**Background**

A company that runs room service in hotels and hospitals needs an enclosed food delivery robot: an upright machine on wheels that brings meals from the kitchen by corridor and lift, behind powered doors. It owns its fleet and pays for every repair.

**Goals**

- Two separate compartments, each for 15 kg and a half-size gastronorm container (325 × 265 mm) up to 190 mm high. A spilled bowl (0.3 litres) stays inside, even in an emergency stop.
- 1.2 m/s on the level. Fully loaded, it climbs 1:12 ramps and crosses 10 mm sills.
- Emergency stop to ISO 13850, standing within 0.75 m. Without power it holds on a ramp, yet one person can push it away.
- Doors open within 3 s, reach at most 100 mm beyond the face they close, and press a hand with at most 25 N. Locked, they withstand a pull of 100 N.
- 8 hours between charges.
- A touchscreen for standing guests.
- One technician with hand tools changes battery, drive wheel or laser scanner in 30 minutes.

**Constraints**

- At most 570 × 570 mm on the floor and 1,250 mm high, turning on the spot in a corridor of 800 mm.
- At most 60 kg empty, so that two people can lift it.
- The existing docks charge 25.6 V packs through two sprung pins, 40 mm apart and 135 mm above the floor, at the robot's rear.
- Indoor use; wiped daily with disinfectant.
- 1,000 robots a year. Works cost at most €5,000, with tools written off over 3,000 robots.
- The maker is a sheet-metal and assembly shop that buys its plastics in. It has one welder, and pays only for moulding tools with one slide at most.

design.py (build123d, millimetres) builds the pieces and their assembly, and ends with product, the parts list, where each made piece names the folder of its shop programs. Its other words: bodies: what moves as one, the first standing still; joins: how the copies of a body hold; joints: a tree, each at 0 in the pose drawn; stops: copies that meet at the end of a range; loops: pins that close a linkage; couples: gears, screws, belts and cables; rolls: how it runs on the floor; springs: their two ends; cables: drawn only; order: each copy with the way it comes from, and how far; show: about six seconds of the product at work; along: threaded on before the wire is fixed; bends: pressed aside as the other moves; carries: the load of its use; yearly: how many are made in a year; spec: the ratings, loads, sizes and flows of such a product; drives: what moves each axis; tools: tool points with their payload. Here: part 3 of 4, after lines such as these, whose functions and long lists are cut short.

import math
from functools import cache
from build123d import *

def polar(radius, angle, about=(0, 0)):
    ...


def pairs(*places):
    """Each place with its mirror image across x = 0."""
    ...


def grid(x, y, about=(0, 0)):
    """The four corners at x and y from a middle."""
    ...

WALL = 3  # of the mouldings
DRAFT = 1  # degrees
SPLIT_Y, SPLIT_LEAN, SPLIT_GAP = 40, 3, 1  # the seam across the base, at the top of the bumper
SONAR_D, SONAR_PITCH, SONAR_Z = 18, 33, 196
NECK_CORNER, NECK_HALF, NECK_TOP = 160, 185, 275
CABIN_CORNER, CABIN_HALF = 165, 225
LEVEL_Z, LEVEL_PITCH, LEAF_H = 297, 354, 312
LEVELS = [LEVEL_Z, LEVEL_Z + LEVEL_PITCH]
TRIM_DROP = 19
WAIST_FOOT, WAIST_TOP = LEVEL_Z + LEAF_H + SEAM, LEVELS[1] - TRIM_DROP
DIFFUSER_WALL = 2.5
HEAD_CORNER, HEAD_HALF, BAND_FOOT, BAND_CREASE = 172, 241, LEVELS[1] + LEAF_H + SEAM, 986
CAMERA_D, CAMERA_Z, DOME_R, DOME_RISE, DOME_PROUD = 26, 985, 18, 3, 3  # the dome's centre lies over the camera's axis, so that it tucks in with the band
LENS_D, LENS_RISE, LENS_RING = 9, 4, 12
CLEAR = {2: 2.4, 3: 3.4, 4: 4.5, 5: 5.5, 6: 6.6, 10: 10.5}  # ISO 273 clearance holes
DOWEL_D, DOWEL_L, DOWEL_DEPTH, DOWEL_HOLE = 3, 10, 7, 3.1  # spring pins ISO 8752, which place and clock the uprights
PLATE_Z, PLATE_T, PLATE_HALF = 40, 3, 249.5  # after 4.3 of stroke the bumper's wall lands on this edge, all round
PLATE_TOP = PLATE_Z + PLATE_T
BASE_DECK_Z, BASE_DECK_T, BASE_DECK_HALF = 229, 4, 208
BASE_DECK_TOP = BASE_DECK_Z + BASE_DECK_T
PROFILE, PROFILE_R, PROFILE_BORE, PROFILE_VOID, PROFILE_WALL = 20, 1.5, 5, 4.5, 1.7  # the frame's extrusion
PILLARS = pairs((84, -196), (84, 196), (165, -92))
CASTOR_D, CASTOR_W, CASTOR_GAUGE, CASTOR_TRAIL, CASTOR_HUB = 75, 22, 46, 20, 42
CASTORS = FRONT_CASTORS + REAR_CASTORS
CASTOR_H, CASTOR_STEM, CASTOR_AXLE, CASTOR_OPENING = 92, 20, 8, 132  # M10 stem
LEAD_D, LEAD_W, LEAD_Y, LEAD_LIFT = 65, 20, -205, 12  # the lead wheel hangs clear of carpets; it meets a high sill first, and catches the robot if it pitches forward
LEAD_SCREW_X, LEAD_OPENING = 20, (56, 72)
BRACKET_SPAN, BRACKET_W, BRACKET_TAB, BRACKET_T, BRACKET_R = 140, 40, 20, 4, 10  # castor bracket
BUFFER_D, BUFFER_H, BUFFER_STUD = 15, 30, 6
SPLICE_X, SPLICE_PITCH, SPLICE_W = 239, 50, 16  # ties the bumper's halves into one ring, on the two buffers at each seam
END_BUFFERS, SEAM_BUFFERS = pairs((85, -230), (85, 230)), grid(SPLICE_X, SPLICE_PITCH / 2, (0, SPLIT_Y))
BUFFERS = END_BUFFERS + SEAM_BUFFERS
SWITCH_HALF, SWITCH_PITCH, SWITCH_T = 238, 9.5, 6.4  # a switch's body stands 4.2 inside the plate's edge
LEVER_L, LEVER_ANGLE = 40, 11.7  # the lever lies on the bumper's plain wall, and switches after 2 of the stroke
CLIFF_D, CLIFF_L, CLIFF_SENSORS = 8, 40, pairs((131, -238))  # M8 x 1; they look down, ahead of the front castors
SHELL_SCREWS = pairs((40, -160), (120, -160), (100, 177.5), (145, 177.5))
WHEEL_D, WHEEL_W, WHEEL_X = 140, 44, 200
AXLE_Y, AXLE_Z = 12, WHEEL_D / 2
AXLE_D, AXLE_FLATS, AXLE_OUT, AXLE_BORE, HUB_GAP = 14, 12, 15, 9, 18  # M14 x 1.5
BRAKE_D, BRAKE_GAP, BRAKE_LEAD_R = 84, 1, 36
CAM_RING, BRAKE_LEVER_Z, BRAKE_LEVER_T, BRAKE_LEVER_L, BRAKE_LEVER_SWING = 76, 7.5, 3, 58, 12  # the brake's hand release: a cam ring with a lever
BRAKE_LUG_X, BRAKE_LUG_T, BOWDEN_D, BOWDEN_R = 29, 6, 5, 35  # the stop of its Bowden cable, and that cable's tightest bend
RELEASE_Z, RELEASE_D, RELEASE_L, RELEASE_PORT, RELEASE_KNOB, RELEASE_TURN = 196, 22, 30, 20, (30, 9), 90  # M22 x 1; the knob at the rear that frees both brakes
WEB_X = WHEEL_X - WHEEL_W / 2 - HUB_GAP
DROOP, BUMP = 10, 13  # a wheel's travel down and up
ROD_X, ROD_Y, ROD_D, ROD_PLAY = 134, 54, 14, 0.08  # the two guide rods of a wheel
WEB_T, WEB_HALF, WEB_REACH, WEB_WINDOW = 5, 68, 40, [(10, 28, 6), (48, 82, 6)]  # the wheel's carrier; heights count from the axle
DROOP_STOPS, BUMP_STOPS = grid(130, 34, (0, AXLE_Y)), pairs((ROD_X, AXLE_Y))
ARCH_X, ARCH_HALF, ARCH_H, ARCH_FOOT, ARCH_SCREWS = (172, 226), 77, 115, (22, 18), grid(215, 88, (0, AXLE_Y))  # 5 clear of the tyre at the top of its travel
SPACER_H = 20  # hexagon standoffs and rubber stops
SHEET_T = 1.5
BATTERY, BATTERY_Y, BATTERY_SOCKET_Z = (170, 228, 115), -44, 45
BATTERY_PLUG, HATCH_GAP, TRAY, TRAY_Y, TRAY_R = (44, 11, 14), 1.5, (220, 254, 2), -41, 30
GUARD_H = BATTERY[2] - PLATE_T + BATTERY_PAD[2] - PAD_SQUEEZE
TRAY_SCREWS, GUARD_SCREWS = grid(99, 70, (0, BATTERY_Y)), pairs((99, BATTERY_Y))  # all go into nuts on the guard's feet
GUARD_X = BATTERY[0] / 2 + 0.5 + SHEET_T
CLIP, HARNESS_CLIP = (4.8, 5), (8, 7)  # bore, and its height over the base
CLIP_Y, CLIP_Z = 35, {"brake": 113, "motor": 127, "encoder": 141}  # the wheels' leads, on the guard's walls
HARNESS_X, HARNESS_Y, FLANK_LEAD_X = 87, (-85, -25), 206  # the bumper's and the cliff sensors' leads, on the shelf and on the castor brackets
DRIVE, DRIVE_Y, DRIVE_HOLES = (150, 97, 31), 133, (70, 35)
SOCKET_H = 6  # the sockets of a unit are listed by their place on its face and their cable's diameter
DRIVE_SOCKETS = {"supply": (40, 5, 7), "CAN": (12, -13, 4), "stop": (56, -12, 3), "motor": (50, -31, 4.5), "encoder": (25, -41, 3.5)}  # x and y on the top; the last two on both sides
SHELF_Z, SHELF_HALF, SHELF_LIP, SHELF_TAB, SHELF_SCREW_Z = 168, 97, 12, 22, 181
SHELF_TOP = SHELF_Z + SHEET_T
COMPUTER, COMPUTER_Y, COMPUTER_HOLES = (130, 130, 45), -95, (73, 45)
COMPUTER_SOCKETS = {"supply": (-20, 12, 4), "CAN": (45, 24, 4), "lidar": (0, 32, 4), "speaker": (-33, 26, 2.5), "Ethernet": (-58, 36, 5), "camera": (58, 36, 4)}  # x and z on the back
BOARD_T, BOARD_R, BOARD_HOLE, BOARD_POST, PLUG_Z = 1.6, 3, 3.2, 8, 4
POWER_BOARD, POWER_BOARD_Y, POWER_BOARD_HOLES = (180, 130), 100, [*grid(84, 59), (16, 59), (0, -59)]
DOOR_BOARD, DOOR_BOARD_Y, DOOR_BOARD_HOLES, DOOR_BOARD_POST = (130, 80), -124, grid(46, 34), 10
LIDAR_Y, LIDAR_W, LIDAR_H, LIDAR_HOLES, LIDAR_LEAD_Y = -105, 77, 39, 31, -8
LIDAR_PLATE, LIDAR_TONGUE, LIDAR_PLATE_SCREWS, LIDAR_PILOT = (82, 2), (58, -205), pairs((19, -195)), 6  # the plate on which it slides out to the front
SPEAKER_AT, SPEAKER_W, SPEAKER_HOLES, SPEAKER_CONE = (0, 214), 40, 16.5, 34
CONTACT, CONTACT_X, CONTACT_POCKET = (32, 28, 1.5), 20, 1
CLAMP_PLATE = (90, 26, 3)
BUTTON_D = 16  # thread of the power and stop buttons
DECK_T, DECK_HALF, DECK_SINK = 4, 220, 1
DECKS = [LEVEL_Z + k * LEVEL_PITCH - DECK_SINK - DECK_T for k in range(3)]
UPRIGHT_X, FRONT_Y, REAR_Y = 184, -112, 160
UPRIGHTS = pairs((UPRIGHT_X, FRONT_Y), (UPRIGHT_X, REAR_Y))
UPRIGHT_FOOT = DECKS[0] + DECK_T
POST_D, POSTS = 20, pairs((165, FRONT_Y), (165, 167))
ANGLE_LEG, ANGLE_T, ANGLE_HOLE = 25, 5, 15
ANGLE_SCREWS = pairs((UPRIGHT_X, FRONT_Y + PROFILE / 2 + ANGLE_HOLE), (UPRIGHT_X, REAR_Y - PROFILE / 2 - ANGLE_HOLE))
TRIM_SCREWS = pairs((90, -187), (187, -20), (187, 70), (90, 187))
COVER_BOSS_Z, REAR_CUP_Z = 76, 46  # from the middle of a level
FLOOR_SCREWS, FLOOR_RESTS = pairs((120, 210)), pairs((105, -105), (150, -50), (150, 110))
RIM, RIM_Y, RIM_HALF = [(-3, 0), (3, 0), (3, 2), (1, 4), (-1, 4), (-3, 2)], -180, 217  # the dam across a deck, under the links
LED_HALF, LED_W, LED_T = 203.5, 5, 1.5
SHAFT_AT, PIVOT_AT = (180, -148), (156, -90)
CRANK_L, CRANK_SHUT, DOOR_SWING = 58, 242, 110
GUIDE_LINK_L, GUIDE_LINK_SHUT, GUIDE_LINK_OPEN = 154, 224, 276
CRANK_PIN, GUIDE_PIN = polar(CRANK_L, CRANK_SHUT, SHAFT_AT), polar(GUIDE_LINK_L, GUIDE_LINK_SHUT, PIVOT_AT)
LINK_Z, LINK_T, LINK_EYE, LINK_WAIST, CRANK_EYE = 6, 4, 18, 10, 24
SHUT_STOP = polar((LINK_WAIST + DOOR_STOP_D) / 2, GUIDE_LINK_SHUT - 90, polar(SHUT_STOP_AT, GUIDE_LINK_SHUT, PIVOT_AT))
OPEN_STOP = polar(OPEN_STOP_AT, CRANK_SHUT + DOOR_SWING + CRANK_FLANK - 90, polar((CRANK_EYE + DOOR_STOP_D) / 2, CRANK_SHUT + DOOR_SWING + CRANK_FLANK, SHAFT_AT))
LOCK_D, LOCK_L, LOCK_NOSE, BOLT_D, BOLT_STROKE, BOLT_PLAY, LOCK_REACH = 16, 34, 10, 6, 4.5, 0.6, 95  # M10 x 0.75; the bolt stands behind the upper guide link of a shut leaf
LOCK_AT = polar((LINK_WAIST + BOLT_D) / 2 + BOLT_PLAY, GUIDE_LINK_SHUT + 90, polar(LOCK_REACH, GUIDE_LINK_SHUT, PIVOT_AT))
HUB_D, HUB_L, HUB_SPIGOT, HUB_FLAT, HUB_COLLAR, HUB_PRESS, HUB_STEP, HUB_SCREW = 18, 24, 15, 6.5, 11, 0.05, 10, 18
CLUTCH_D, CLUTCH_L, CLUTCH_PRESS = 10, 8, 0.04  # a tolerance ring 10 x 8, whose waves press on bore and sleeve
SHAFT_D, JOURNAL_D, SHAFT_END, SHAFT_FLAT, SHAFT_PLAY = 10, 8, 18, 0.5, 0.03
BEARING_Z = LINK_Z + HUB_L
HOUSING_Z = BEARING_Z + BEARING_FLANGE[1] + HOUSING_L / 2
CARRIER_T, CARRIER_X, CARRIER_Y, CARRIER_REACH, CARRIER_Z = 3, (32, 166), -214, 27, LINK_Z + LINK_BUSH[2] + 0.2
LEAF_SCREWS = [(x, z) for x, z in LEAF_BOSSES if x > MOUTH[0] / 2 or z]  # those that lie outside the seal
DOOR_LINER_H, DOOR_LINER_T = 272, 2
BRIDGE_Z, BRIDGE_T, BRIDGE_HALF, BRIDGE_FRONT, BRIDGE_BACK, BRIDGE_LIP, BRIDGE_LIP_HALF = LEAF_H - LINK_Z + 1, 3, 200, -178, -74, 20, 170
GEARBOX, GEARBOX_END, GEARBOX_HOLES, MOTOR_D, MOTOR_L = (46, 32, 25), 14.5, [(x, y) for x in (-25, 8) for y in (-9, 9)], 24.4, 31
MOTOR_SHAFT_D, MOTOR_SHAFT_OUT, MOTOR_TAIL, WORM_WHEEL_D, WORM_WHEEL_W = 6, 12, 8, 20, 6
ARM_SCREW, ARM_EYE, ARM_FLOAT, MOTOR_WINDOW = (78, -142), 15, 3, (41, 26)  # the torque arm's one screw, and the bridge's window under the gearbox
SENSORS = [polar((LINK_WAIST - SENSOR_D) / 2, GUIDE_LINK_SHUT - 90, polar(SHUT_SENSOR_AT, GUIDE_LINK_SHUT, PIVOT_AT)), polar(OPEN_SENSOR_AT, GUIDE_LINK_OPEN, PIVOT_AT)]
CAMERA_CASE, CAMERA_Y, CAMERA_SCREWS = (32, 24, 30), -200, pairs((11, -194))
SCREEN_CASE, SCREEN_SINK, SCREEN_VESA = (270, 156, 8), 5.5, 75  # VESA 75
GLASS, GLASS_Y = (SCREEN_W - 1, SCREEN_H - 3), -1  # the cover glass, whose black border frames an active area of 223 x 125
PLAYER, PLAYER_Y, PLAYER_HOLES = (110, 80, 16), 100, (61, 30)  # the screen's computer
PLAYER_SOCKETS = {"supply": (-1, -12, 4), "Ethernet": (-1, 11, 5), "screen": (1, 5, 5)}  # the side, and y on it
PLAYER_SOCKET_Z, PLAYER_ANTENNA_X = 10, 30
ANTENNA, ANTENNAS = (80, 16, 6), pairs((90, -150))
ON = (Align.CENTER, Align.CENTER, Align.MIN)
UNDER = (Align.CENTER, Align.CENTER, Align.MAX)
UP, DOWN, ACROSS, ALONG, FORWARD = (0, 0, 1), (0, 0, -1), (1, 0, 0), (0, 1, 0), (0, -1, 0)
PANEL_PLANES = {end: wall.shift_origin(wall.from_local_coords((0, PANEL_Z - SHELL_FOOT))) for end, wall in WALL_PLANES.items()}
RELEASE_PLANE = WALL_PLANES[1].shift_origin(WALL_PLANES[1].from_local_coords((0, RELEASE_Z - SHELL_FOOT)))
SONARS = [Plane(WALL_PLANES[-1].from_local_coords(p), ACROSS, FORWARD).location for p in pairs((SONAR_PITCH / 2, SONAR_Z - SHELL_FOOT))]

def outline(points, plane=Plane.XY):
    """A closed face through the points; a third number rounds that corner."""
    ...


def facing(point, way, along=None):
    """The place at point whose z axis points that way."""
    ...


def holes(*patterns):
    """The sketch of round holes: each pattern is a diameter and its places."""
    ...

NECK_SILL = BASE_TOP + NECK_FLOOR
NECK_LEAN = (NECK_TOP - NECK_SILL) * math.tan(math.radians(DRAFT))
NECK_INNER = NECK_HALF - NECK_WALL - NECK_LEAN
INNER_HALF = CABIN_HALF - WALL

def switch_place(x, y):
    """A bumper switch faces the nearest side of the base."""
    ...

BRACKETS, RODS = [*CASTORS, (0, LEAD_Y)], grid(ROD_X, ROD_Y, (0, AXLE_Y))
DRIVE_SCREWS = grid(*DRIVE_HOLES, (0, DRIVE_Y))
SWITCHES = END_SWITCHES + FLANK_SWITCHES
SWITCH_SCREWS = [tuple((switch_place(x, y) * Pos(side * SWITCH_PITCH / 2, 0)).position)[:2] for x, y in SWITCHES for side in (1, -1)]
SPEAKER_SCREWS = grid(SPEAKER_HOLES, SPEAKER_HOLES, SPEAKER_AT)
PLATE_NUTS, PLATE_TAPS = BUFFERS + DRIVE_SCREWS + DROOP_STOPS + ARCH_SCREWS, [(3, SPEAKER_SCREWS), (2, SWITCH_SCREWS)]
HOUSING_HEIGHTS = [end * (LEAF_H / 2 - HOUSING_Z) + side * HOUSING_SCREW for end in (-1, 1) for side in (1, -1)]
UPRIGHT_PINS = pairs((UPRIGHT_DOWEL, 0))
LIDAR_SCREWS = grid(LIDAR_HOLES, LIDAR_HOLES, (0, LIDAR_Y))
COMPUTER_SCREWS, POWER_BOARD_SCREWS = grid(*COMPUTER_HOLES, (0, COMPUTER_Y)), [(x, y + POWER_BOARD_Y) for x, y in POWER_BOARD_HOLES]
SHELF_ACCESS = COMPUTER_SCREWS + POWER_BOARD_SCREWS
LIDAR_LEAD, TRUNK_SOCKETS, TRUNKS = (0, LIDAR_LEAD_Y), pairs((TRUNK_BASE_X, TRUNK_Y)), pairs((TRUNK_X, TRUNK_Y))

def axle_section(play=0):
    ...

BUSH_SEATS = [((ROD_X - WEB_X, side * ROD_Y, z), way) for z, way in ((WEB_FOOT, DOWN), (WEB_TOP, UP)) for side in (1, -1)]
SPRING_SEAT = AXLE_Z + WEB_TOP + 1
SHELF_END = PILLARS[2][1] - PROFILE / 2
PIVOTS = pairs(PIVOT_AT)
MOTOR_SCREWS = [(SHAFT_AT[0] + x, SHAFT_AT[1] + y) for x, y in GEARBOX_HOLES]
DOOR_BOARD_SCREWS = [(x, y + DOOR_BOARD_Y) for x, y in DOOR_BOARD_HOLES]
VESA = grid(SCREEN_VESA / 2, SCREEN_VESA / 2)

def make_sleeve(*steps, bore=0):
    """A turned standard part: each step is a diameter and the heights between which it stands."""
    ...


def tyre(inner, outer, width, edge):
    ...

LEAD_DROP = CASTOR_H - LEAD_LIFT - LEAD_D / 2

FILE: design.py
def make_lead_fork():
    cheek = LEAD_W / 2 + 0.5
    with BuildPart() as fork:
        with BuildSketch():
            RectangleRounded(2 * LEAD_SCREW_X + 14, 36, 4)
            add(holes((CLEAR[5], pairs((LEAD_SCREW_X, 0)))), mode=Mode.SUBTRACT)
        extrude(amount=-2)
        for x in (cheek, -cheek - 2):
            extrude(outline([(-18, -2), (18, -2), (8, -LEAD_DROP - 9, 6), (-8, -LEAD_DROP - 9, 6)], Plane.YZ.offset(x)), amount=2, dir=ACROSS)
        with Locations(facing((0, 0, -LEAD_DROP), ACROSS)):
            Cylinder(CASTOR_AXLE / 2, 2 * cheek + 4)
    return fork.part


HUB_BEARING, HUB_BEARING_Z, HUB_SHOULDER, DRUM_D = (17, 30, 7), (HUB_GAP, HUB_GAP + WHEEL_W - 10), 22, 116  # 6903


def make_hub_stator():
    """The hollow axle with the wound stator and the encoder; z = 0 is the shoulder that the carrier bears on."""
    with BuildPart() as stator:
        extrude(axle_section(), amount=-AXLE_OUT)
        add(make_sleeve((HUB_SHOULDER, 0, HUB_GAP - 0.5), (HUB_BEARING[0] - 0.02, 0, HUB_GAP + WHEEL_W - 3.5), (40, HUB_GAP + 8, HUB_GAP + 12), (70, HUB_GAP + 19, HUB_GAP + 23)))
        with BuildSketch(Plane.XY.offset(HUB_GAP + 11)):
            Circle(DRUM_D / 2 - 7.5)
            Circle(33, mode=Mode.SUBTRACT)
            with PolarLocations(DRUM_D / 2 - 12, 27):
                Rectangle(12, 2, mode=Mode.SUBTRACT)
        extrude(amount=20)
        with Locations((0, 0, -AXLE_OUT)):
            Cylinder(AXLE_BORE / 2, AXLE_OUT + HUB_GAP + 8, align=ON, mode=Mode.SUBTRACT)
    return stator.part


def make_hub_brake():
    """Keyed to the axle. Springs press its lining on the drum's side cover; 24 V on its coil lifts it off, and so does the lever, pulled toward either lug."""
    groove = BRAKE_LEVER_T / 2 + 0.1
    with BuildPart() as brake:
        add(make_sleeve((BRAKE_D, BRAKE_GAP, HUB_GAP - 4), (BRAKE_D - 8, HUB_GAP - 4, HUB_GAP - 0.2), bore=HUB_SHOULDER))
        with Locations(*pairs((BRAKE_LUG_X, BRAKE_LEVER_L + BOWDEN_D, BRAKE_LEVER_Z))):
            Box(BRAKE_LUG_T, BRAKE_D / 2, 2 * BOWDEN_D + 1, align=(Align.CENTER, Align.MAX, Align.CENTER))
        with Locations(facing((0, BRAKE_LEVER_L, BRAKE_LEVER_Z), ACROSS)):
            Cylinder(1, BRAKE_D, mode=Mode.SUBTRACT)
        add(make_sleeve((BRAKE_D + 0.4, BRAKE_LEVER_Z - groove, BRAKE_LEVER_Z + groove), bore=CAM_RING - 0.1), mode=Mode.SUBTRACT)
    return brake.part


def make_brake_lever():
    """Its ring has ball ramps that draw the armature off the lining; the brake's springs turn it back."""
    with BuildPart() as lever:
        with BuildSketch(Plane.XY.offset(BRAKE_LEVER_Z)):
            Circle(BRAKE_D / 2)
            SlotCenterPoint((0, BRAKE_LEVER_L / 2), (0, BRAKE_LEVER_L), 10)
            add(holes((CAM_RING, [(0, 0)]), (4, [(0, BRAKE_LEVER_L)])), mode=Mode.SUBTRACT)
        extrude(amount=BRAKE_LEVER_T / 2, both=True)
        with Locations(facing((0, BRAKE_LEVER_L, BRAKE_LEVER_Z), ACROSS)):
            Cylinder(0.8, BRAKE_D, mode=Mode.SUBTRACT)
    return lever.part


RELEASE_SPINDLE, RELEASE_CRANK = 8, 16


def make_release_housing():
    """Fitted from outside. Its crank draws both Bowden cables by 12, and rests past centre; its break contact opens before the brakes lift."""
    with BuildPart() as housing:
        add(make_sleeve((RELEASE_KNOB[0] - 2, 0, 1.5), (RELEASE_D, -12, 0), (RELEASE_D - 1, -RELEASE_L, -12)))
        add(make_sleeve((RELEASE_SPINDLE + 0.1, -RELEASE_PORT, 1.5), (RELEASE_CRANK + 0.4, -RELEASE_PORT - 2.1, 2.1 - RELEASE_PORT)), mode=Mode.SUBTRACT)
        with Locations(facing((0, 0, -RELEASE_PORT), ACROSS)):
            Cylinder(1, 2 * RELEASE_D, mode=Mode.SUBTRACT)
    return housing.part


def make_release_knob():
    across, high = RELEASE_KNOB
    with BuildPart() as knob:
        add(make_sleeve((across, 1.6, 3), (RELEASE_SPINDLE, -RELEASE_PORT, 1.6), (RELEASE_CRANK, -RELEASE_PORT - 2, 2 - RELEASE_PORT)))
        with BuildSketch(Plane.XY.offset(3)):
            SlotOverall(across - 1, 7, rotation=90)
        extrude(amount=high - 3)
        fillet(knob.edges().group_by(Axis.Z)[-1], 1.5)
    return knob.part


def make_hub_rotor():
    """The drum with its magnet ring and both side covers."""
    near, far, seat, drum = HUB_GAP, HUB_GAP + WHEEL_W, HUB_BEARING[1] / 2, DRUM_D / 2
    with BuildPart() as rotor:
        revolve(outline([(seat, near), (drum, near), (drum, far), (drum - 8, far), (drum - 10, far - 1), (0, far - 1), (0, far - 3), (seat, far - 3), (seat, far - 10), (seat + 4, far - 10), (seat + 4, far - 4),
                         (drum - 4, far - 4), (drum - 4, near + 32), (drum - 7, near + 32), (drum - 7, near + 10), (drum - 4, near + 10), (drum - 4, near + 3), (seat + 4, near + 3), (seat + 4, near + 7), (seat, near + 7)], Plane.XZ), Axis.Z)
    return rotor.part


def make_hub_bearing():
    return make_sleeve((HUB_BEARING[1], 0, HUB_BEARING[2]), bore=HUB_BEARING[0] + 0.04)


def make_hub_tyre():
    return tyre(DRUM_D, WHEEL_D, WHEEL_W, 11)


def make_battery():
    with BuildPart() as battery:
        Box(*BATTERY, align=ON)
        fillet(battery.edges(), 4)
        with Locations((0, BATTERY[1] / 2, BATTERY_SOCKET_Z)):
            Box(*BATTERY_PLUG, align=(Align.CENTER, Align.MIN, Align.CENTER))  # the XT60 and the data socket, with their angled plugs
    return battery.part


def cased_unit(size, mounts, screw, sockets, fins=0):
    """An electronics case with a fixing flange at each side. Each socket, a place and a cable's diameter, is drawn with its keyed plug."""
    with BuildPart() as case:
        with BuildSketch():
            RectangleRounded(2 * mounts[0] + 12, size[1], 3)
            add(holes((CLEAR[screw], grid(*mounts))), mode=Mode.SUBTRACT)
        extrude(amount=2)
        width = min(size[0], 2 * mounts[0] - 12)
        Box(width, size[1], size[2], align=ON)
        if fins:
            with Locations((0, 0, size[2])):
                with GridLocations(width / (fins + 1), 0, fins, 1):
                    Box(width / (fins + 1) - 3, size[1], 8, align=UNDER, mode=Mode.SUBTRACT)
        for place, d in sockets:
            with Locations(place):
                Box(d + 6, d + 3, SOCKET_H, align=ON)
                with Locations((d / 2 + 3, 0)):
                    Box(2, 2, SOCKET_H, align=ON)
                Cylinder(d / 2 + 0.3, SOCKET_H, align=ON, mode=Mode.SUBTRACT)
    return case.part


def make_servo_drive():
    sockets = [*DRIVE_SOCKETS.values(), *[(-x, y, d) for x, y, d in (DRIVE_SOCKETS["motor"], DRIVE_SOCKETS["encoder"])]]
    return cased_unit(DRIVE, DRIVE_HOLES, 4, [(Pos(x, y, DRIVE[2]), d) for x, y, d in sockets])


def make_navigation_computer():
    back = [(facing((x, COMPUTER[1] / 2, z), ALONG, ACROSS), d) for x, z, d in COMPUTER_SOCKETS.values()]
    front = [(facing((sonar.position.X, -COMPUTER[1] / 2, sonar.position.Z - SHELF_TOP), FORWARD, ACROSS), 3) for sonar in SONARS]
    return cased_unit(COMPUTER, COMPUTER_HOLES, 4, back + front, fins=11)


def make_screen_computer():
    flanks = [(facing((side * PLAYER[0] / 2, y, PLAYER_SOCKET_Z), (side, 0, 0), ALONG), d) for side, y, d in PLAYER_SOCKETS.values()]
    front = [(facing(point, FORWARD, ACROSS), 2) for point in pairs((PLAYER_ANTENNA_X, -PLAYER[1] / 2, PLAYER_SOCKET_Z))]
    return cased_unit(PLAYER, PLAYER_HOLES, 3, flanks + front)


def make_lidar():
    with BuildPart() as lidar:
        with BuildSketch():
            RectangleRounded(LIDAR_W, LIDAR_W, 12)
        extrude(amount=18)
        Cylinder(35, LIDAR_H, align=ON)
        fillet(lidar.edges().group_by(Axis.Z)[-1], 4)
        extrude(holes((3, grid(LIDAR_HOLES, LIDAR_HOLES))), amount=6, mode=Mode.SUBTRACT)
    return lidar.part


SONAR_L = 22


def make_sonar():
    return make_sleeve((SONAR_D - 0.1, -WALL - 1, -0.5), (SONAR_D + 4, -WALL - 4, -WALL - 0.9), (SONAR_D - 2, -SONAR_L, -WALL - 1))


def make_bumper_switch():
    with BuildPart() as switch:
        with Locations((0, 2.2, 0)):
            Box(19.8, 10.2, SWITCH_T, align=ON)
        with Locations(*[(x, -6, SWITCH_T / 2) for x in (-8, 0.8, 8)]):
            Box(0.5, 6.6, 3.2)
        with Locations(Location((-8.6, 7.4, SWITCH_T / 2), (0, 0, LEVER_ANGLE))):
            Box(LEVER_L, 0.4, 3.6, align=(Align.MIN, Align.CENTER, Align.CENTER))
        extrude(holes((2.35, pairs((SWITCH_PITCH / 2, 0)))), amount=SWITCH_T, mode=Mode.SUBTRACT)
    return switch.part


BUTTON_L, BUTTON_STROKE, STOP_L, STOP_STROKE = 33, 2.5, 27, 4


def make_button_body():
    with BuildPart() as body:
        add(make_sleeve((18, 0, 2), (BUTTON_D, -15, 0), (14, 7 - BUTTON_L, -15)))
        chamfer(body.edges().group_by(Axis.Z)[-1], 1)
        with Locations((0, 0, 2)):
            Hole(6.1, 5.5)
        with Locations(*pairs((4, 0, 7 - BUTTON_L))):
            Box(0.5, 2.8, 7, align=UNDER)
    return body.part


def make_stop_body():
    with BuildPart() as body:
        add(make_sleeve((20, 0, 5), (BUTTON_D, -12, 0), (15, 7 - STOP_L, -12)))
        with Locations((0, 0, 5)):
            Hole(6.7, 4.8)
        with Locations(*[(x, y, 7 - STOP_L) for x, y in grid(3, 3.5)]):
            Box(2.8, 0.5, 7, align=UNDER)
    return body.part


def make_stop_head():
    with BuildPart() as head:
        add(make_sleeve((13.1, 0.2 + STOP_STROKE, 13), (30, 13, 27)))
        fillet(head.edges().group_by(Axis.Z)[-1], 7)
    return head.part


def make_ring_terminal():
    with BuildPart() as terminal:
        Cylinder(4, 0.8, align=ON)
        Box(4, 9, 0.8, align=(Align.CENTER, Align.MIN, Align.MIN))
        with Locations(facing((0, 8, 2.5), ALONG)):
            Cylinder(2.5, 9, align=ON)
        Hole(2.15)
    return terminal.part


def make_gearbox():
    """The mounting face is on z = 0, and the motor with its Hall encoder lies at -x."""
    with BuildPart() as gearbox:
        with Locations((GEARBOX_END - GEARBOX[0] / 2, 0, 0)):
            Box(*GEARBOX, align=UNDER)
        fillet(gearbox.edges().filter_by(Axis.Z), 3)
        Cylinder(5, 0.8, align=ON)
        with Locations(facing((GEARBOX_END - GEARBOX[0], 0, -GEARBOX[2] / 2), (-1, 0, 0))):
            Cylinder(MOTOR_D / 2, MOTOR_L, align=ON)
            Cylinder(MOTOR_D / 2 - 2, MOTOR_L + MOTOR_TAIL, align=ON)
        Cylinder(MOTOR_SHAFT_D / 2 + 0.05, 44, mode=Mode.SUBTRACT)
        with Locations((0, 0, -GEARBOX[2] / 2)):
            Cylinder(WORM_WHEEL_D / 2 + 0.5, WORM_WHEEL_W + 0.2, mode=Mode.SUBTRACT)
        extrude(holes((3, GEARBOX_HOLES)), amount=-7, mode=Mode.SUBTRACT)
    return gearbox.part


def make_gearbox_shaft():
    with BuildPart() as shaft:
        add(make_sleeve((MOTOR_SHAFT_D - 0.02, -21.9, MOTOR_SHAFT_OUT)))
        with Locations((0, 0, -GEARBOX[2] / 2)):
            Cylinder(WORM_WHEEL_D / 2, WORM_WHEEL_W)
        with Locations((MOTOR_SHAFT_D / 2 - SHAFT_FLAT, 0, MOTOR_SHAFT_OUT)):
            Box(2, MOTOR_SHAFT_D, MOTOR_SHAFT_OUT - 2, align=(Align.MIN, Align.CENTER, Align.MAX), mode=Mode.SUBTRACT)
    return shaft.part


BOLT_OUT, ARMATURE = BRIDGE_T + BOLT_STROKE, (8, 6, 14)  # the armature's diameter, and the heights between which it rests


def make_lock():
    """Its nose screws into the bridge. A spring keeps the bolt out, and the coil draws it in; a switch in its tail closes when the bolt is 3.5 out, which it isn't on top of the link."""
    with BuildPart() as lock:
        add(make_sleeve((LOCK_NOSE, -BRIDGE_T, 0), (LOCK_D, 0, LOCK_L)))
        add(make_sleeve((BOLT_D + 0.1, -BRIDGE_T, ARMATURE[1]), (ARMATURE[0] + 0.2, ARMATURE[1], ARMATURE[2] + BOLT_STROKE)), mode=Mode.SUBTRACT)
    return lock.part


def make_lock_bolt():
    with BuildPart() as bolt:
        add(make_sleeve((BOLT_D, -BOLT_OUT, ARMATURE[1]), ARMATURE))
        chamfer(bolt.edges().group_by(Axis.Z)[0], 0.8)
    return bolt.part


def make_led_strip():
    with BuildPart() as led:
        with BuildSketch():
            RectangleRounded(2 * LED_HALF, 2 * LED_HALF, LED_HALF - CABIN_CORNER)
            RectangleRounded(2 * (LED_HALF - LED_W), 2 * (LED_HALF - LED_W), LED_HALF - LED_W - CABIN_CORNER, mode=Mode.SUBTRACT)
        extrude(amount=LED_T)
    return led.part


CAMERA_NOSE = HEAD_HALF + DOME_PROUD + CAMERA_Y
CAMERA_EYE = facing((0, -CAMERA_NOSE, LENS_RISE), FORWARD)
LENS_L = 3


def make_camera():
    """The colour lens looks along -y from a round dome. The dome's dark plastic passes infrared, and the depth sensor behind it sees the floor from 0.4 to 4 m ahead."""
    with BuildPart() as camera:
        with Locations((0, DOME_R - CAMERA_NOSE, DOME_RISE)):
            Sphere(DOME_R, rotation=(0, 0, 90))
        with Locations(facing((0, 0, 0), FORWARD)):
            Cylinder(CAMERA_D / 2, CAMERA_NOSE + 1, align=ON, mode=Mode.INTERSECT)
            Cylinder(CAMERA_D / 2, CAMERA_NOSE - DOME_R, align=ON)
        Box(*CAMERA_CASE)
        with Locations(CAMERA_EYE):
            CounterBoreHole(LENS_D / 2, LENS_RING / 2, LENS_L - 0.8, LENS_L)
        with Locations(*[(x, y - CAMERA_Y, CAMERA_CASE[2] / 2) for x, y in CAMERA_SCREWS]):
            Hole(1.5, 7)
    return camera.part


def make_lens():
    with BuildPart() as lens:
        with BuildSketch(Plane.XZ):
            with BuildLine():
                edge = Polyline((0, 0), (0, -LENS_L), (LENS_D / 2, -LENS_L), (LENS_D / 2, -LENS_L / 2))
                TangentArc((0, 0), edge @ 1, tangent=ACROSS)
            make_face()
        revolve(axis=Axis.Z)
    return lens.part


def make_screen():
    """z = 0 is the face of the bezel; the glass lies just under it."""
    with BuildPart() as screen:
        with BuildSketch(Plane.XY.offset(-0.2)):
            with Locations((0, GLASS_Y)):
                RectangleRounded(*GLASS, 2)
        extrude(amount=0.2 - SCREEN_SINK)
        with BuildSketch(Plane.XY.offset(-SCREEN_SINK)):
            RectangleRounded(*SCREEN_CASE[:2], 4)
        extrude(amount=-SCREEN_CASE[2])
        with Locations(*[facing((x, y, -SCREEN_SINK - SCREEN_CASE[2]), (0, 0, -1)) for x, y in VESA]):
            Hole(2, 6.5)
    return screen.part


def make_speaker():
    """It faces down, through the base plate."""
    with BuildPart() as speaker:
        with BuildSketch():
            RectangleRounded(SPEAKER_W, SPEAKER_W, 3)
            add(holes((3.2, grid(SPEAKER_HOLES, SPEAKER_HOLES))), mode=Mode.SUBTRACT)
        extrude(amount=2)
        with Locations((0, 0, 2)):
            Cone(18, 12, 8, align=ON)
        add(make_sleeve((30, 10, 20)))
        Cone(SPEAKER_CONE / 2, 6, 6, align=ON, mode=Mode.SUBTRACT)
    return speaker.part


def make_antenna():
    with BuildPart() as antenna:
        with BuildSketch():
            SlotOverall(*ANTENNA[:2])
        extrude(amount=ANTENNA[2])
    return antenna.part


# ---------------------------------------------------------------- the copies, in the order in which they are fitted
PLACES, BODIES, DOOR_STOPS = {}, {"base": []}, {}
JOINS, JOINTS, LOOPS, STOPS, DRIVES, WHEELS, SPRINGS, TUBS, LIPS, DOOR_LINERS, SEALS = ([] for _ in range(11))
SIDES = {1: "right", -1: "left"}
STOREYS = dict(zip(("lower", "upper"), LEVELS))


def fit(piece, places, body="base"):
    """Lists more copies of a piece on a body, and gives their names."""
    known = PLACES.setdefault(piece, [])
    names = [f"{piece}-{len(known) + k + 1}" for k in range(len(places))]
    known += places
    BODIES.setdefault(body, []).extend(names)
    return names


def put(names, way, travel=80):
    return [{"put": names, "from": way, "travel": travel}]


def group(name, steps, way, travel=80):
    """What is built aside, and then fitted as one."""
    return [{"group": name, "steps": steps}, *put([f"@{name}"], way, travel)]


def drive_in(piece, places, body="base", travel=45, into=None):
    """Screws, nuts and pins, each along its own axis; a negative travel brings them from the far side. They are pressed if they go into a copy."""
    ways = {}
    for place, name in zip(places, fit(piece, places, body)):
        ways.setdefault(tuple(round(v, 5) for v in place.z_axis.direction * math.copysign(1, travel)), []).append(name)
        join([name], into or [], "press")
    return [step for way, names in ways.items() for step in put(names, way, abs(travel))]


def join(names, others, kind):
    JOINS.extend([a, b, kind] for a in names for b in others)


def joint(kind, name, on, place, **more):
    """A hinge about, or a slide along, the z axis of the place; it moves the body of the same name."""
    JOINTS.append({"name": name, "type": kind, "on": on, "moves": name, "at": tuple(place.position), "axis": tuple(place.z_axis.direction), **more})


def snapped(piece, points, z, plate):
    """Grommets or plugs in the holes of a deck."""
    names = fit(piece, at(points, z))
    join(names, plate, "snap")
    return put(names, UP, 20)


def clips(piece, places, base):
    """Cable clips, stuck on a copy."""
    steps = drive_in(piece, places, travel=20)
    join([name for step in steps for name in step["put"]], base, "glue")
    return steps


def at(points, z, way=UP):
    return [facing((x, y, z), way, ACROSS) for x, y in points]


def sided(side, z=0):
    """The frame of the right side, or that frame turned over for the left."""
    return Pos(0, 0, z) * Rot(0, 90 - 90 * side, 0)


def small_wheel(kind, name, on, place):
    joint("hinge", name, on, place)
    return fit(f"{kind} hub", [place], name) + fit(f"{kind} tyre", [place], name)


def castor(x, y):
    name, top = f"{'front' if y < 0 else 'rear'} {SIDES[math.copysign(1, x)]} castor", Pos(x, y, CASTOR_H)
    joint("hinge", name, "base", top)
    unit = fit("Castor stem", [top]) + fit("Castor fork", [top], name)
    for side in SIDES:
        unit += small_wheel("Castor", f"{name} {SIDES[side]} wheel", name, facing((x + side * CASTOR_GAUGE / 2, y + CASTOR_TRAIL, CASTOR_D / 2), ACROSS))
        WHEELS.append([JOINTS[-1]["name"], unit[-1]])
    return put(unit, DOWN, 100)


def lead_wheel():
    top, screws = Pos(0, LEAD_Y, CASTOR_H), pairs((LEAD_SCREW_X, LEAD_Y))
    unit = fit("Lead fork", [top]) + small_wheel("Lead", "lead wheel", "base", top * facing((0, 0, -LEAD_DROP), ACROSS))
    return put(unit, DOWN, 100) + drive_in("Screw M5x16", at(screws, CASTOR_H - 2, DOWN), travel=60) + drive_in("Lock nut M5", at(screws, CASTOR_H + BRACKET_T))


def dowels(points, z, bar):
    """Spring pins in the foot of a bar that stands on z."""
    return drive_in("Spring pin", at(points, z + DOWEL_DEPTH, DOWN), travel=20, into=bar)


def drive_wheel(side, carrier):
    """The hub motor goes up through the base plate into its fork."""
    wheel, release, shoulder = f"{SIDES[side]} wheel", f"{SIDES[side]} brake lever", (side * WEB_X, AXLE_Y, AXLE_Z)
    axle, upright = (facing(shoulder, (side, 0, 0), (0, way, 0)) for way in (1, side))
    stator, brake, rotor = fit("Hub stator", [axle], carrier), fit("Hub brake", [upright], carrier), fit("Hub rotor", [axle], wheel)
    tread, lever = fit("Hub tyre", [axle * Pos(0, 0, HUB_GAP + WHEEL_W / 2)], wheel), fit("Brake lever", [upright], release)
    bearings = fit("Hub bearing", [axle * Pos(0, 0, z) for z in HUB_BEARING_Z], wheel)
    joint("hinge", wheel, carrier, facing(shoulder, ACROSS))
    joint("hinge", release, carrier, facing((upright * Pos(0, 0, BRAKE_LEVER_Z)).position, (-1, 0, 0)), range=[0, BRAKE_LEVER_SWING])
    DRIVES.append({"joint": wheel, "by": stator + rotor, "rated": 3.2, "peak": 6.4, "speed": 980, "brake": True})
    WHEELS.append([wheel, *tread])
    nut = fit("Axle nut", [facing((side * (WEB_X - WEB_T), AXLE_Y, AXLE_Z), (-side, 0, 0))], carrier)
    return put(stator + brake + lever + rotor + bearings + tread, DOWN, 150) + [{"put": nut, "path": [(-side * WEB_REACH, 0, 0), (0, 0, 200)]}]


def suspension(side):
    """A wheel's carrier on its rods, with its lower stops, its springs, its arch and its drive wheel."""
    name, index, turn = f"{SIDES[side]} suspension", (1 - side) // 2, Pos(0, AXLE_Y) * Rot(0, 0, 90 - 90 * side)
    rods, place = RODS[index::2], turn * Pos(WEB_X, 0, AXLE_Z)
    carrier = fit("Wheel carrier", [place], name)
    slider = put(carrier, UP) + drive_in("Guide bush", [place * facing(*seat) for seat in BUSH_SEATS], name, 20, carrier)
    stops, springs = drive_in("Floor rest", at(DROOP_STOPS[index::2], PLATE_TOP)), fit("Wheel spring", at(rods, SPRING_SEAT))
    joint("slide", name, "base", Pos(side * ROD_X, AXLE_Y, AXLE_Z), range=[-DROOP, BUMP], holds_by="load")
    STOPS.append({"joint": name, "at": -DROOP, "between": [*carrier, stops[0]["put"][0]]})
    SPRINGS.extend({"copy": spring, "from": ["base", (x, y, BASE_DECK_Z)], "to": [name, (x, y, SPRING_SEAT)]} for spring, (x, y) in zip(springs, rods))
    steps = stops + put(fit("Guide rod", at(rods, PLATE_TOP)), UP, 140) + drive_in("Screw M6x16", at(rods, PLATE_Z, DOWN)) + group(name, slider, UP, 170) + put(springs, UP)
    steps += put(fit("Wheel arch", [turn * Pos(0, 0, PLATE_TOP)]), UP, 200) + drive_in("Screw M4x8", at(ARCH_SCREWS[index::2], PLATE_TOP + SHEET_T))
    return steps + drive_wheel(side, name)


def battery_guard():
    guard, pad = fit("Battery guard", [Pos(0, BATTERY_Y, PLATE_TOP)]), fit("Battery pad", [Pos(0, BATTERY_Y, PLATE_TOP + GUARD_H)])
    steps = put(guard, UP) + drive_in("Clinch nut", at(TRAY_SCREWS + GUARD_SCREWS, PLATE_TOP + SHEET_T), into=guard) + put(pad, DOWN, 130)
    join(pad, guard, "glue")
    steps += clips("Cable clip", [facing((side * GUARD_X, CLIP_Y, z), (side, 0, 0), ALONG) for side in SIDES for z in CLIP_Z.values()], guard)
    return group("battery guard", steps, UP, 140) + drive_in("Screw M4x8", at(GUARD_SCREWS, PLATE_Z, DOWN))


def battery():
    pack, tray = fit("Battery", [Pos(0, BATTERY_Y, PLATE_Z)]), fit("Battery tray", [Pos(0, 0, PLATE_Z - TRAY[2])])
    join(pack, tray, "glue")
    return group("battery", put(tray, UP) + put(pack, UP), DOWN, 160) + drive_in("Screw M4x10", at(TRAY_SCREWS, PLATE_Z - TRAY[2], DOWN))


POWER_BOARD_Z = SHELF_Z + BOARD_POST
SOCKET_Z, BRACKET_LEAD_Z = POWER_BOARD_Z + BOARD_T + PLUG_Z, CASTOR_H + BRACKET_T + CLIP[1]


def lead_clips(brackets, pillars):
    """They lead the bumper's and the cliff sensors' cables round the wheels."""
    steps, half = [], PROFILE / 2
    for (x, y), bracket in zip(CASTORS, brackets):
        steps += clips("Cable clip", [facing((math.copysign(FLANK_LEAD_X if y > 0 else CLIFF_SENSORS[0][0], x), y, CASTOR_H + BRACKET_T), UP, ALONG)], [bracket])
    for k, side in enumerate(SIDES):
        (front, rear, flank), names = PILLARS[k::2], pillars[k::2]
        steps += clips("Cable clip", [facing((front[0] + side * half, front[1], SOCKET_Z), (side, 0, 0), ALONG)], names[:1])
        steps += clips("Harness clip", [facing((rear[0], rear[1] + half, SOCKET_Z), ALONG, ACROSS)], names[1:2])
        steps += clips("Harness clip", [facing((flank[0], flank[1] - half, BRACKET_LEAD_Z + 1.5), FORWARD, ACROSS)], names[2:])
    return steps

def chassis():
    plate, brackets = fit("Base plate", [Pos(0, 0, PLATE_Z)]), fit("Castor bracket", at(BRACKETS, CASTOR_H))
    join(brackets, plate, "weld")
    steps = put(plate, UP) + put(brackets, UP) + drive_in("Clinch nut", at(PLATE_NUTS, PLATE_Z, DOWN), into=plate)
    steps += [step for x, y in CASTORS for step in castor(x, y)] + drive_in("Castor post", at(CASTORS, CASTOR_H + BRACKET_T)) + lead_wheel()
    steps += drive_in("Cliff sensor", at(CLIFF_SENSORS, PLATE_Z)) + drive_in("Thin nut M8", at(CLIFF_SENSORS, PLATE_TOP))
    steps += put(fit("Bumper switch", [switch_place(*s) for s in SWITCHES]), UP) + drive_in("Screw M2x10", at(SWITCH_SCREWS, PLATE_TOP + SWITCH_T)) + drive_in("Buffer", at(BUFFERS, PLATE_TOP))
    steps += battery_guard() + put(fit("Servo drive", [Pos(0, DRIVE_Y, PLATE_TOP)]), UP, 140) + drive_in("Screw M4x8", at(DRIVE_SCREWS, PLATE_TOP + 2))
    steps += put(fit("Speaker", [Pos(*SPEAKER_AT, PLATE_TOP)]), UP, 140) + drive_in("Screw M3x6", at(SPEAKER_SCREWS, PLATE_TOP + 2))
    pillars = fit("Pillar", at(PILLARS, PLATE_TOP))
    steps += put(pillars, UP, 140) + drive_in("Screw M6x16", at(PILLARS, PLATE_Z, DOWN))
    return steps + suspension(1) + suspension(-1) + lead_clips(brackets, pillars)


LIDAR_Z = BASE_DECK_TOP + LIDAR_PLATE[1]


def base_deck():
    """The deck with its posts, trunk sockets and the wheels' upper stops; it compresses the springs as it goes down. The lidar follows from the front."""
    plate = fit("Base deck", [Pos(0, 0, BASE_DECK_Z)])
    top = put(plate, UP) + snapped("Grommet", [LIDAR_LEAD], BASE_DECK_TOP, plate) + snapped("Blanking plug", SHELF_ACCESS, BASE_DECK_TOP, plate)
    top += put(fit("Slot post", at(POSTS, BASE_DECK_TOP)), UP) + drive_in("Screw M6x16", at(POSTS, BASE_DECK_Z, DOWN))
    for place in at(TRUNK_SOCKETS, BASE_DECK_TOP):
        top += put(fit("Trunk socket", [place]) + fit("Trunk plug", [place]), UP, 40)
    top += drive_in("Trunk nut", at(TRUNK_SOCKETS, BASE_DECK_Z, DOWN))
    top += drive_in("Spacer", at(BUMP_STOPS, BASE_DECK_Z, DOWN)) + drive_in("Floor rest", at(BUMP_STOPS, BASE_DECK_Z - SPACER_H, DOWN))
    for side, stop in zip(SIDES.values(), top[-1]["put"]):
        STOPS.append({"joint": f"{side} suspension", "at": BUMP, "between": [BODIES[f"{side} suspension"][0], stop]})
    lidar = put(fit("Lidar plate", [Pos(0, 0, BASE_DECK_TOP)]), UP) + put(fit("Lidar", [Pos(0, LIDAR_Y, LIDAR_Z)]), UP) + drive_in("Screw M3x6", at(LIDAR_SCREWS, BASE_DECK_TOP, DOWN))
    steps = group("base deck", top, UP) + drive_in("Screw M6x16", at(PILLARS + RODS + CASTORS, BASE_DECK_TOP))
    steps += [{"group": "lidar", "steps": lidar}, {"put": ["@lidar"], "path": [(0, 0, 2), (0, -160, 0)]}]
    return steps + drive_in("Screw M4x6", at(LIDAR_PLATE_SCREWS, LIDAR_Z))


def electronics():
    shelf = fit("Shelf", [Pos(0, 0, SHELF_Z)])
    pressed = drive_in("Clinch nut", at(COMPUTER_SCREWS, SHELF_Z, DOWN), into=shelf) + drive_in("Board standoff", at(POWER_BOARD_SCREWS, SHELF_Z), travel=-30, into=shelf)
    stuck = clips("Harness clip", [facing((side * HARNESS_X, y, SHELF_TOP), UP, ALONG) for side in SIDES for y in HARNESS_Y], shelf)
    steps = group("shelf", put(shelf, UP) + pressed + stuck, UP)
    steps += drive_in("Screw M5x8", [facing((x, math.copysign(SHELF_END - SHEET_T, y), SHELF_SCREW_Z), (0, -y, 0)) for x, y in PILLARS[:4]])
    steps += put(fit("Navigation computer", [Pos(0, COMPUTER_Y, SHELF_TOP)]), UP) + drive_in("Screw M4x6", at(COMPUTER_SCREWS, SHELF_TOP + 2))
    steps += put(fit("Power board", [Pos(0, POWER_BOARD_Y, POWER_BOARD_Z)]), UP) + drive_in("Screw M3x6", at(POWER_BOARD_SCREWS, POWER_BOARD_Z + BOARD_T))
    return steps + base_deck()


CLAMP_BACK = -WALL - CLAMP_PLATE[2]
STUDS = [PANEL_PLANES[1].location * facing((x, y, CONTACT[2] - CONTACT_POCKET), DOWN, (-1, 0, 0)) for x, y in pairs((CONTACT_X, 0))]
STUD_NUTS = [stud * Pos(0, 0, CONTACT[2] - CONTACT_POCKET - CLAMP_BACK) for stud in STUDS]
TERMINALS = [nut * Pos(0, 0, 3.2) for nut in STUD_NUTS]  # between two nuts, so that no plastic lies in the joint that carries the current


def panel(end, piece):
    """A panel in its shell, and the plate behind the wall."""
    place, normal = PANEL_PLANES[end].location, PANEL_PLANES[end].z_dir
    return put(fit(piece, [place]), tuple(normal), 30) + put(fit("Clamp plate", [place * Pos(0, 0, CLAMP_BACK)]), tuple(-normal), 30)


def push_button(name, place, depth, stroke, height):
    """A panel switch, fitted from outside, and its nut at that depth."""
    body = f"{name.lower()} button"
    unit = fit(f"{name} switch", [place]) + fit(f"{name} button", [place * Pos(0, 0, height)], body)
    joint("slide", body, "base", place * Rot(180, 0, 0), range=[0, stroke])
    return put(unit, tuple(place.z_axis.direction), 60) + drive_in("Panel nut", [place * facing((0, 0, depth), DOWN)])


def brake_release():
    place = RELEASE_PLANE.location
    unit = fit("Release housing", [place]) + fit("Release knob", [place], "brake release")
    joint("hinge", "brake release", "base", place, range=[0, RELEASE_TURN], holds_by=unit)
    return put(unit, tuple(RELEASE_PLANE.z_dir), 60) + drive_in("Release nut", [place * facing((0, 0, -WALL), DOWN)])


def neck(piece, turn):
    """Half of the neck with its window, laid on its shell."""
    pane = facing((0, -NECK_INNER - NECK_LEAN / 2, (NECK_SILL + NECK_TOP) / 2), Vector(ALONG).rotate(Axis.X, DRAFT), ACROSS)
    half, window = fit(piece, [Pos()]), fit("Lidar window", [Rot(0, 0, turn) * pane])
    join(window, half, "glue")
    return put(half, UP) + put(window, UP, 40)


def base_covers():
    seat = PLATE_TOP + BUFFER_H
    steps = put(fit("Bumper splice", at(pairs((SPLICE_X, SPLIT_Y)), seat)), UP) + put(fit("Front bumper", [Pos()]), UP, 260) + put(fit("Rear bumper", [Pos()]), UP, 260)
    steps += drive_in("Screw M4x8", at(END_BUFFERS, seat + WALL)) + drive_in("Screw M4x10", at(SEAM_BUFFERS, seat + SHEET_T + WALL))
    shell, sonars = fit("Front shell", [Pos()]), fit("Ultrasonic sensor", SONARS)
    join(sonars, shell, "glue")
    front = put(shell, UP) + put(sonars, ALONG, 30) + panel(-1, "Front panel")
    front += push_button("Power", PANEL_PLANES[-1].location, CLAMP_BACK, BUTTON_STROKE, -1)
    rear = put(fit("Rear shell", [Pos()]), UP) + panel(1, "Charging carrier")
    for side, stud in zip(SIDES.values(), STUDS):
        contact = fit("Charging contact", [stud])
        rear += group(f"{side} contact", put(contact, UP) + drive_in("Contact stud", [stud], travel=-30, into=contact), tuple(PANEL_PLANES[1].z_dir), 30)
    rear += drive_in("Nut M4", STUD_NUTS) + drive_in("Ring terminal", TERMINALS) + drive_in("Nut M4", [place * Pos(0, 0, 0.8) for place in TERMINALS])
    steps += group("front shell", front + neck("Front neck", 0), FORWARD, 340) + group("rear shell", rear + brake_release() + neck("Rear neck", 180), ALONG, 260)
    return steps + drive_in("Screw M4x25", at(SHELL_SCREWS, NECK_SILL))


def level_deck(piece, z):
    """A deck with its pivots, door stops, grommets, rim and trim ring."""
    plate = fit(piece, [Pos(0, 0, z - DECK_SINK - DECK_T)])
    steps = put(plate, UP) + drive_in("Pivot standoff", at(PIVOTS, z - DECK_SINK - DECK_T), travel=-30, into=plate)
    posts = drive_in("Door stop", at(pairs(SHUT_STOP, OPEN_STOP), z - DECK_SINK - DECK_T), travel=-30, into=plate)
    rim = fit("Deck rim", [facing((0, RIM_Y, z - DECK_SINK), ACROSS, ALONG)])
    join(rim, plate, "glue")
    DOOR_STOPS.update(zip([(z, side, angle) for angle in (0, DOOR_SWING) for side in SIDES], posts[0]["put"]))
    return steps + posts + snapped("Grommet", TRUNKS, z - DECK_SINK, plate) + put(rim, UP, 20) + put(fit("Trim ring", [Pos(0, 0, z)]), DOWN)


def door_place(z, side, end, point, height, angle=0, inward=True):
    """A place at the bottom (-1) or top (1) of a door; its z axis points to the middle of the level, or away from it."""
    along = polar(1, angle)
    return facing((side * point[0], point[1], z + LEAF_H / 2 + end * (LEAF_H / 2 - height)), (0, 0, -end if inward else end), (side * along[0], along[1], 0))


def clutch(place, crank, hub):
    """The tolerance ring in an upper hub, and the sleeve that is pressed into it."""
    wave = drive_in("Tolerance ring", [place * Pos(0, 0, HUB_STEP - CLUTCH_L)], crank, -20, hub)
    return wave + drive_in("Clutch sleeve", [place], crank, -20, wave[0]["put"])


def door(storey, side):
    """A leaf on its four-bar linkage: two cranks on one shaft, and two guide links."""
    z, name, frame = STOREYS[storey], f"{storey} {SIDES[side]}", sided(side, STOREYS[storey] + LEAF_H / 2)
    crank, leaf, axis = f"{name} crank", f"{name} door", (0, 0, side)
    joint("hinge", crank, "base", facing((side * SHAFT_AT[0], SHAFT_AT[1], z + LEAF_H / 2), axis), range=[0, DOOR_SWING], after={f"{name} lock": BOLT_STROKE})
    joint("hinge", leaf, crank, facing((side * CRANK_PIN[0], CRANK_PIN[1], z + LEAF_H / 2), axis))
    shaft = fit("Door shaft", [door_place(z, side, -1, SHAFT_AT, LEAF_H / 2, CRANK_SHUT)], crank)
    steps, links, pins = put(shaft, UP), [], []
    for end, part in ((-1, "bottom"), (1, "top")):
        way, link = (0, 0, end), f"{name} {part} link"
        housing = fit("Bearing housing", [sided(side, z + LEAF_H / 2 + end * (LEAF_H / 2 - HOUSING_Z)) * Pos(*SHAFT_AT)])
        seat = [door_place(z, side, end, SHAFT_AT, BEARING_Z)]
        outer, inner = fit("Bearing outer ring", seat), fit("Bearing inner ring", seat, crank)
        steps += group(f"{name} {part} bearing", put(housing, UP) + put(outer + inner, way, 30), way, 50)
        hub = door_place(z, side, end, SHAFT_AT, LINK_Z, CRANK_SHUT)
        arm = fit("Crank", [hub], crank)
        pressed = drive_in("Crank hub", [hub], crank, into=arm) + drive_in("Link bush", [door_place(z, side, end, CRANK_PIN, LINK_Z + LINK_T)], crank, 20, arm)
        if end > 0:
            pressed += clutch(hub, crank, pressed[0]["put"])
        steps += group(f"{name} {part} crank", put(arm, UP) + pressed, way, 30) + drive_in("Set screw", [hub * facing((JOURNAL_D / 2 - SHAFT_FLAT + 5, 0, HUB_SCREW), ACROSS)], crank, 20)
        pivot, eye = door_place(z, side, end, PIVOT_AT, LINK_Z, GUIDE_LINK_SHUT), door_place(z, side, end, GUIDE_PIN, LINK_Z + LINK_T)
        bar = fit("Guide link", [pivot], link)
        thrust = pivot * (Rot(180, 0, 0) if end < 0 else Pos(0, 0, LINK_T))  # at its pivot each link rests on the flange of its bush
        links += group(link, put(bar, UP) + drive_in("Link bush", [thrust, eye], link, 20, bar), way, 30)
        pins += [door_place(z, side, end, point, CARRIER_Z, inward=False) for point in (CRANK_PIN, GUIDE_PIN)]
        join(outer, housing, "press")
        join(inner, shaft, "press")
        joint("hinge", link, "base", facing(pivot.position, axis))
        LOOPS.append({"between": [leaf, link], "at": tuple(eye.position), "axis": axis})
        if end < 0:
            STOPS.extend({"joint": crank, "at": angle, "between": [*moving, DOOR_STOPS[z, side, angle]]} for angle, moving in ((0, bar), (DOOR_SWING, arm)))
    back = CARRIER_Y + CARRIER_T
    skin, liner = fit("Door leaf", [frame], leaf), fit("Door liner", [frame * facing((0, back, 0), ALONG, ACROSS)], leaf)
    lip, inner_lip = (fit("Door lip", [frame * place], leaf) for place in (Pos(0, -INNER_HALF), Pos(0, back) * Rot(180, 0, 0)))
    join(lip, skin, "glue")
    join(inner_lip, liner, "glue")
    LIPS.append(lip + inner_lip)
    DOOR_LINERS.extend(liner)
    carrier = put(skin, UP) + put(lip, ALONG, 20) + put(fit("Door carrier", [frame], leaf), ALONG) + group(f"{name} door liner", put(liner, UP) + put(inner_lip, FORWARD, 20), ALONG)
    carrier += drive_in("Tapping screw 2.9", [frame * facing((x, back + DOOR_LINER_T, h), ALONG) for x, h in LEAF_SCREWS], leaf)
    steps += group(f"{name} leaf", carrier, FORWARD) + links + drive_in("Link pin", pins, leaf, 20)
    steps += drive_in("Lock nut M4", [pin * facing((0, 0, -CARRIER_T), DOWN) for pin in pins], leaf, 20)
    steps = group(leaf, steps, FORWARD, 200) + drive_in("Link pin", [door_place(z, side, -1, PIVOT_AT, LINK_Z - 1)], travel=20)
    return steps + drive_in("Screw M4x30", [frame * facing((UPRIGHT_X, FRONT_Y + PROFILE / 2, h), ALONG) for h in HOUSING_HEIGHTS])


def angles(uprights, z):
    """Deck angles on the faces that the uprights turn to each other."""
    places = [Pos(x, y - math.copysign(PROFILE / 2, y), z) * (Rot(180, 0, 0) if y > 0 else Rot(0, 180, 0)) for x, y in uprights]
    return put(fit("Deck angle", places), UP) + drive_in("Screw M5x12", [place * facing((0, ANGLE_T, ANGLE_HOLE), ALONG) for place in places])


DOOR_BOARD_Z = BRIDGE_Z + BRIDGE_T + DOOR_BOARD_POST


def door_motor(storey, side):
    """The gear motor on its torque arm; it drops into the clutch once the bridge is fast."""
    z, crank, face = STOREYS[storey], f"{storey} {SIDES[side]} crank", BRIDGE_Z + BRIDGE_T + SHEET_T
    case, output = (door_place(z, side, 1, SHAFT_AT, LEAF_H - face, angle) for angle in (0, CRANK_SHUT))
    arm, eye = fit("Torque arm", [sided(side, z + face - SHEET_T / 2)]), [(side * ARM_SCREW[0], ARM_SCREW[1])]
    motor = fit("Door motor", [case]) + fit("Door motor shaft", [output], crank)
    DRIVES.append({"joint": crank, "by": motor, "rated": 0.8, "peak": 0.8, "speed": 48})  # the clutch's; the motor is rated at 1, and its gearbox bears 2
    unit = put(arm, UP) + drive_in("Clinch nut", at(eye, z + face), into=arm) + put(motor, UP) + drive_in("Screw M3x6", at([(side * x, y) for x, y in MOTOR_SCREWS], z + face - SHEET_T, DOWN))
    return group(f"{crank} motor", unit, UP, 12) + drive_in("Screw M4x8", at(eye, z + BRIDGE_Z, DOWN))


def door_lock(storey, side):
    name, place = f"{storey} {SIDES[side]} lock", Pos(side * LOCK_AT[0], LOCK_AT[1], STOREYS[storey] + BRIDGE_Z + BRIDGE_T)
    unit = fit("Door lock", [place]) + fit("Lock bolt", [place], name)
    joint("slide", name, "base", place, range=[0, BOLT_STROKE])
    STOPS.extend({"joint": name, "at": end, "between": unit[::-1]} for end in (0, BOLT_STROKE))
    DRIVES.append({"joint": name, "by": unit, "rated": 3, "peak": 3, "speed": 50})
    return put(unit, UP, 30)


def bridge(storey):
    z = STOREYS[storey]
    under, top, sensors = z + BRIDGE_Z, z + BRIDGE_Z + BRIDGE_T, pairs(*SENSORS)
    plate = fit("Bridge", [Pos(0, 0, under)])
    steps = put(plate, UP) + drive_in("Pivot standoff", at(PIVOTS, under), travel=-30, into=plate) + drive_in("Door stop", at(pairs(SHUT_STOP), top, DOWN), travel=-30, into=plate)
    steps += drive_in("Proximity switch", at(sensors, under)) + drive_in("Thin nut M5", at(sensors, top)) + door_lock(storey, 1) + door_lock(storey, -1)
    board = put(fit("Door board", [Pos(0, DOOR_BOARD_Y, z + DOOR_BOARD_Z)]), UP) + put(fit("Board spacer", at(DOOR_BOARD_SCREWS, top)), DOWN, 20)
    steps += group(f"{storey} board", board + drive_in("Screw M3x6", at(DOOR_BOARD_SCREWS, z + DOOR_BOARD_Z + BOARD_T)), UP) + drive_in("Screw M3x8", at(DOOR_BOARD_SCREWS, under, DOWN))
    after = drive_in("Screw M5x8", at(ANGLE_SCREWS[:2], top))
    for side in SIDES:
        after += drive_in("Link pin", [door_place(z, side, 1, PIVOT_AT, LINK_Z - 1)], travel=20) + door_motor(storey, side)
    return angles(UPRIGHTS[:2], under) + group(f"{storey} bridge", steps, UP, DECKS[2] - under + 20) + after


def level(storey):
    z = STOREYS[storey]
    steps = door(storey, 1) + door(storey, -1) + drive_in("Spacer", at(FLOOR_SCREWS, z - DECK_SINK)) + drive_in("Floor rest", at(FLOOR_RESTS, z - DECK_SINK)) + bridge(storey)
    for side in SIDES:
        frame = sided(side, z + LEAF_H / 2)
        steps += put(fit("Side cover", [frame]), (side, 0, 0))
        steps += drive_in("Tapping screw 4.2", [frame * facing((UPRIGHT_X - PROFILE / 2, y, h), (-1, 0, 0)) for y in (FRONT_Y, REAR_Y) for h in (-COVER_BOSS_Z, COVER_BOSS_Z)])
    return steps


def cabin():
    bottom = level_deck("Lower deck", LEVELS[0]) + drive_in("Screw M4x20", at(TRIM_SCREWS, LEVELS[0] - TRIM_DROP, DOWN))
    for x, y in UPRIGHTS:
        bar = fit("Front upright" if y < 0 else "Rear upright", at([(x, y)], UPRIGHT_FOOT))
        bottom += group(bar[0].lower(), put(bar, UP) + dowels([(x + a, y + b) for a, b in UPRIGHT_PINS], UPRIGHT_FOOT, bar), UP)
    bottom += drive_in("Screw M6x16", at(UPRIGHTS, DECKS[0], DOWN)) + snapped("Blanking plug", SHELL_SCREWS + SHELF_ACCESS, UPRIGHT_FOOT, bottom[0]["put"])
    steps = group("lower deck", bottom, UP) + drive_in("Screw M6x16", at(POSTS, UPRIGHT_FOOT)) + level("lower") + angles(UPRIGHTS, DECKS[1])
    diffuser, led = fit("Diffuser", [Pos()]), fit("LED strip", [Pos(0, 0, WAIST_TOP - DIFFUSER_WALL - LED_T)])
    join(led, diffuser, "glue")
    waist = level_deck("Middle deck", LEVELS[1]) + put(diffuser, DOWN) + put(led, DOWN) + drive_in("Screw M4x25", at(TRIM_SCREWS, WAIST_TOP - DIFFUSER_WALL, DOWN))
    return steps + group("middle deck", waist, UP, 400) + drive_in("Screw M5x12", at(ANGLE_SCREWS, DECKS[1] + DECK_T)) + level("upper")
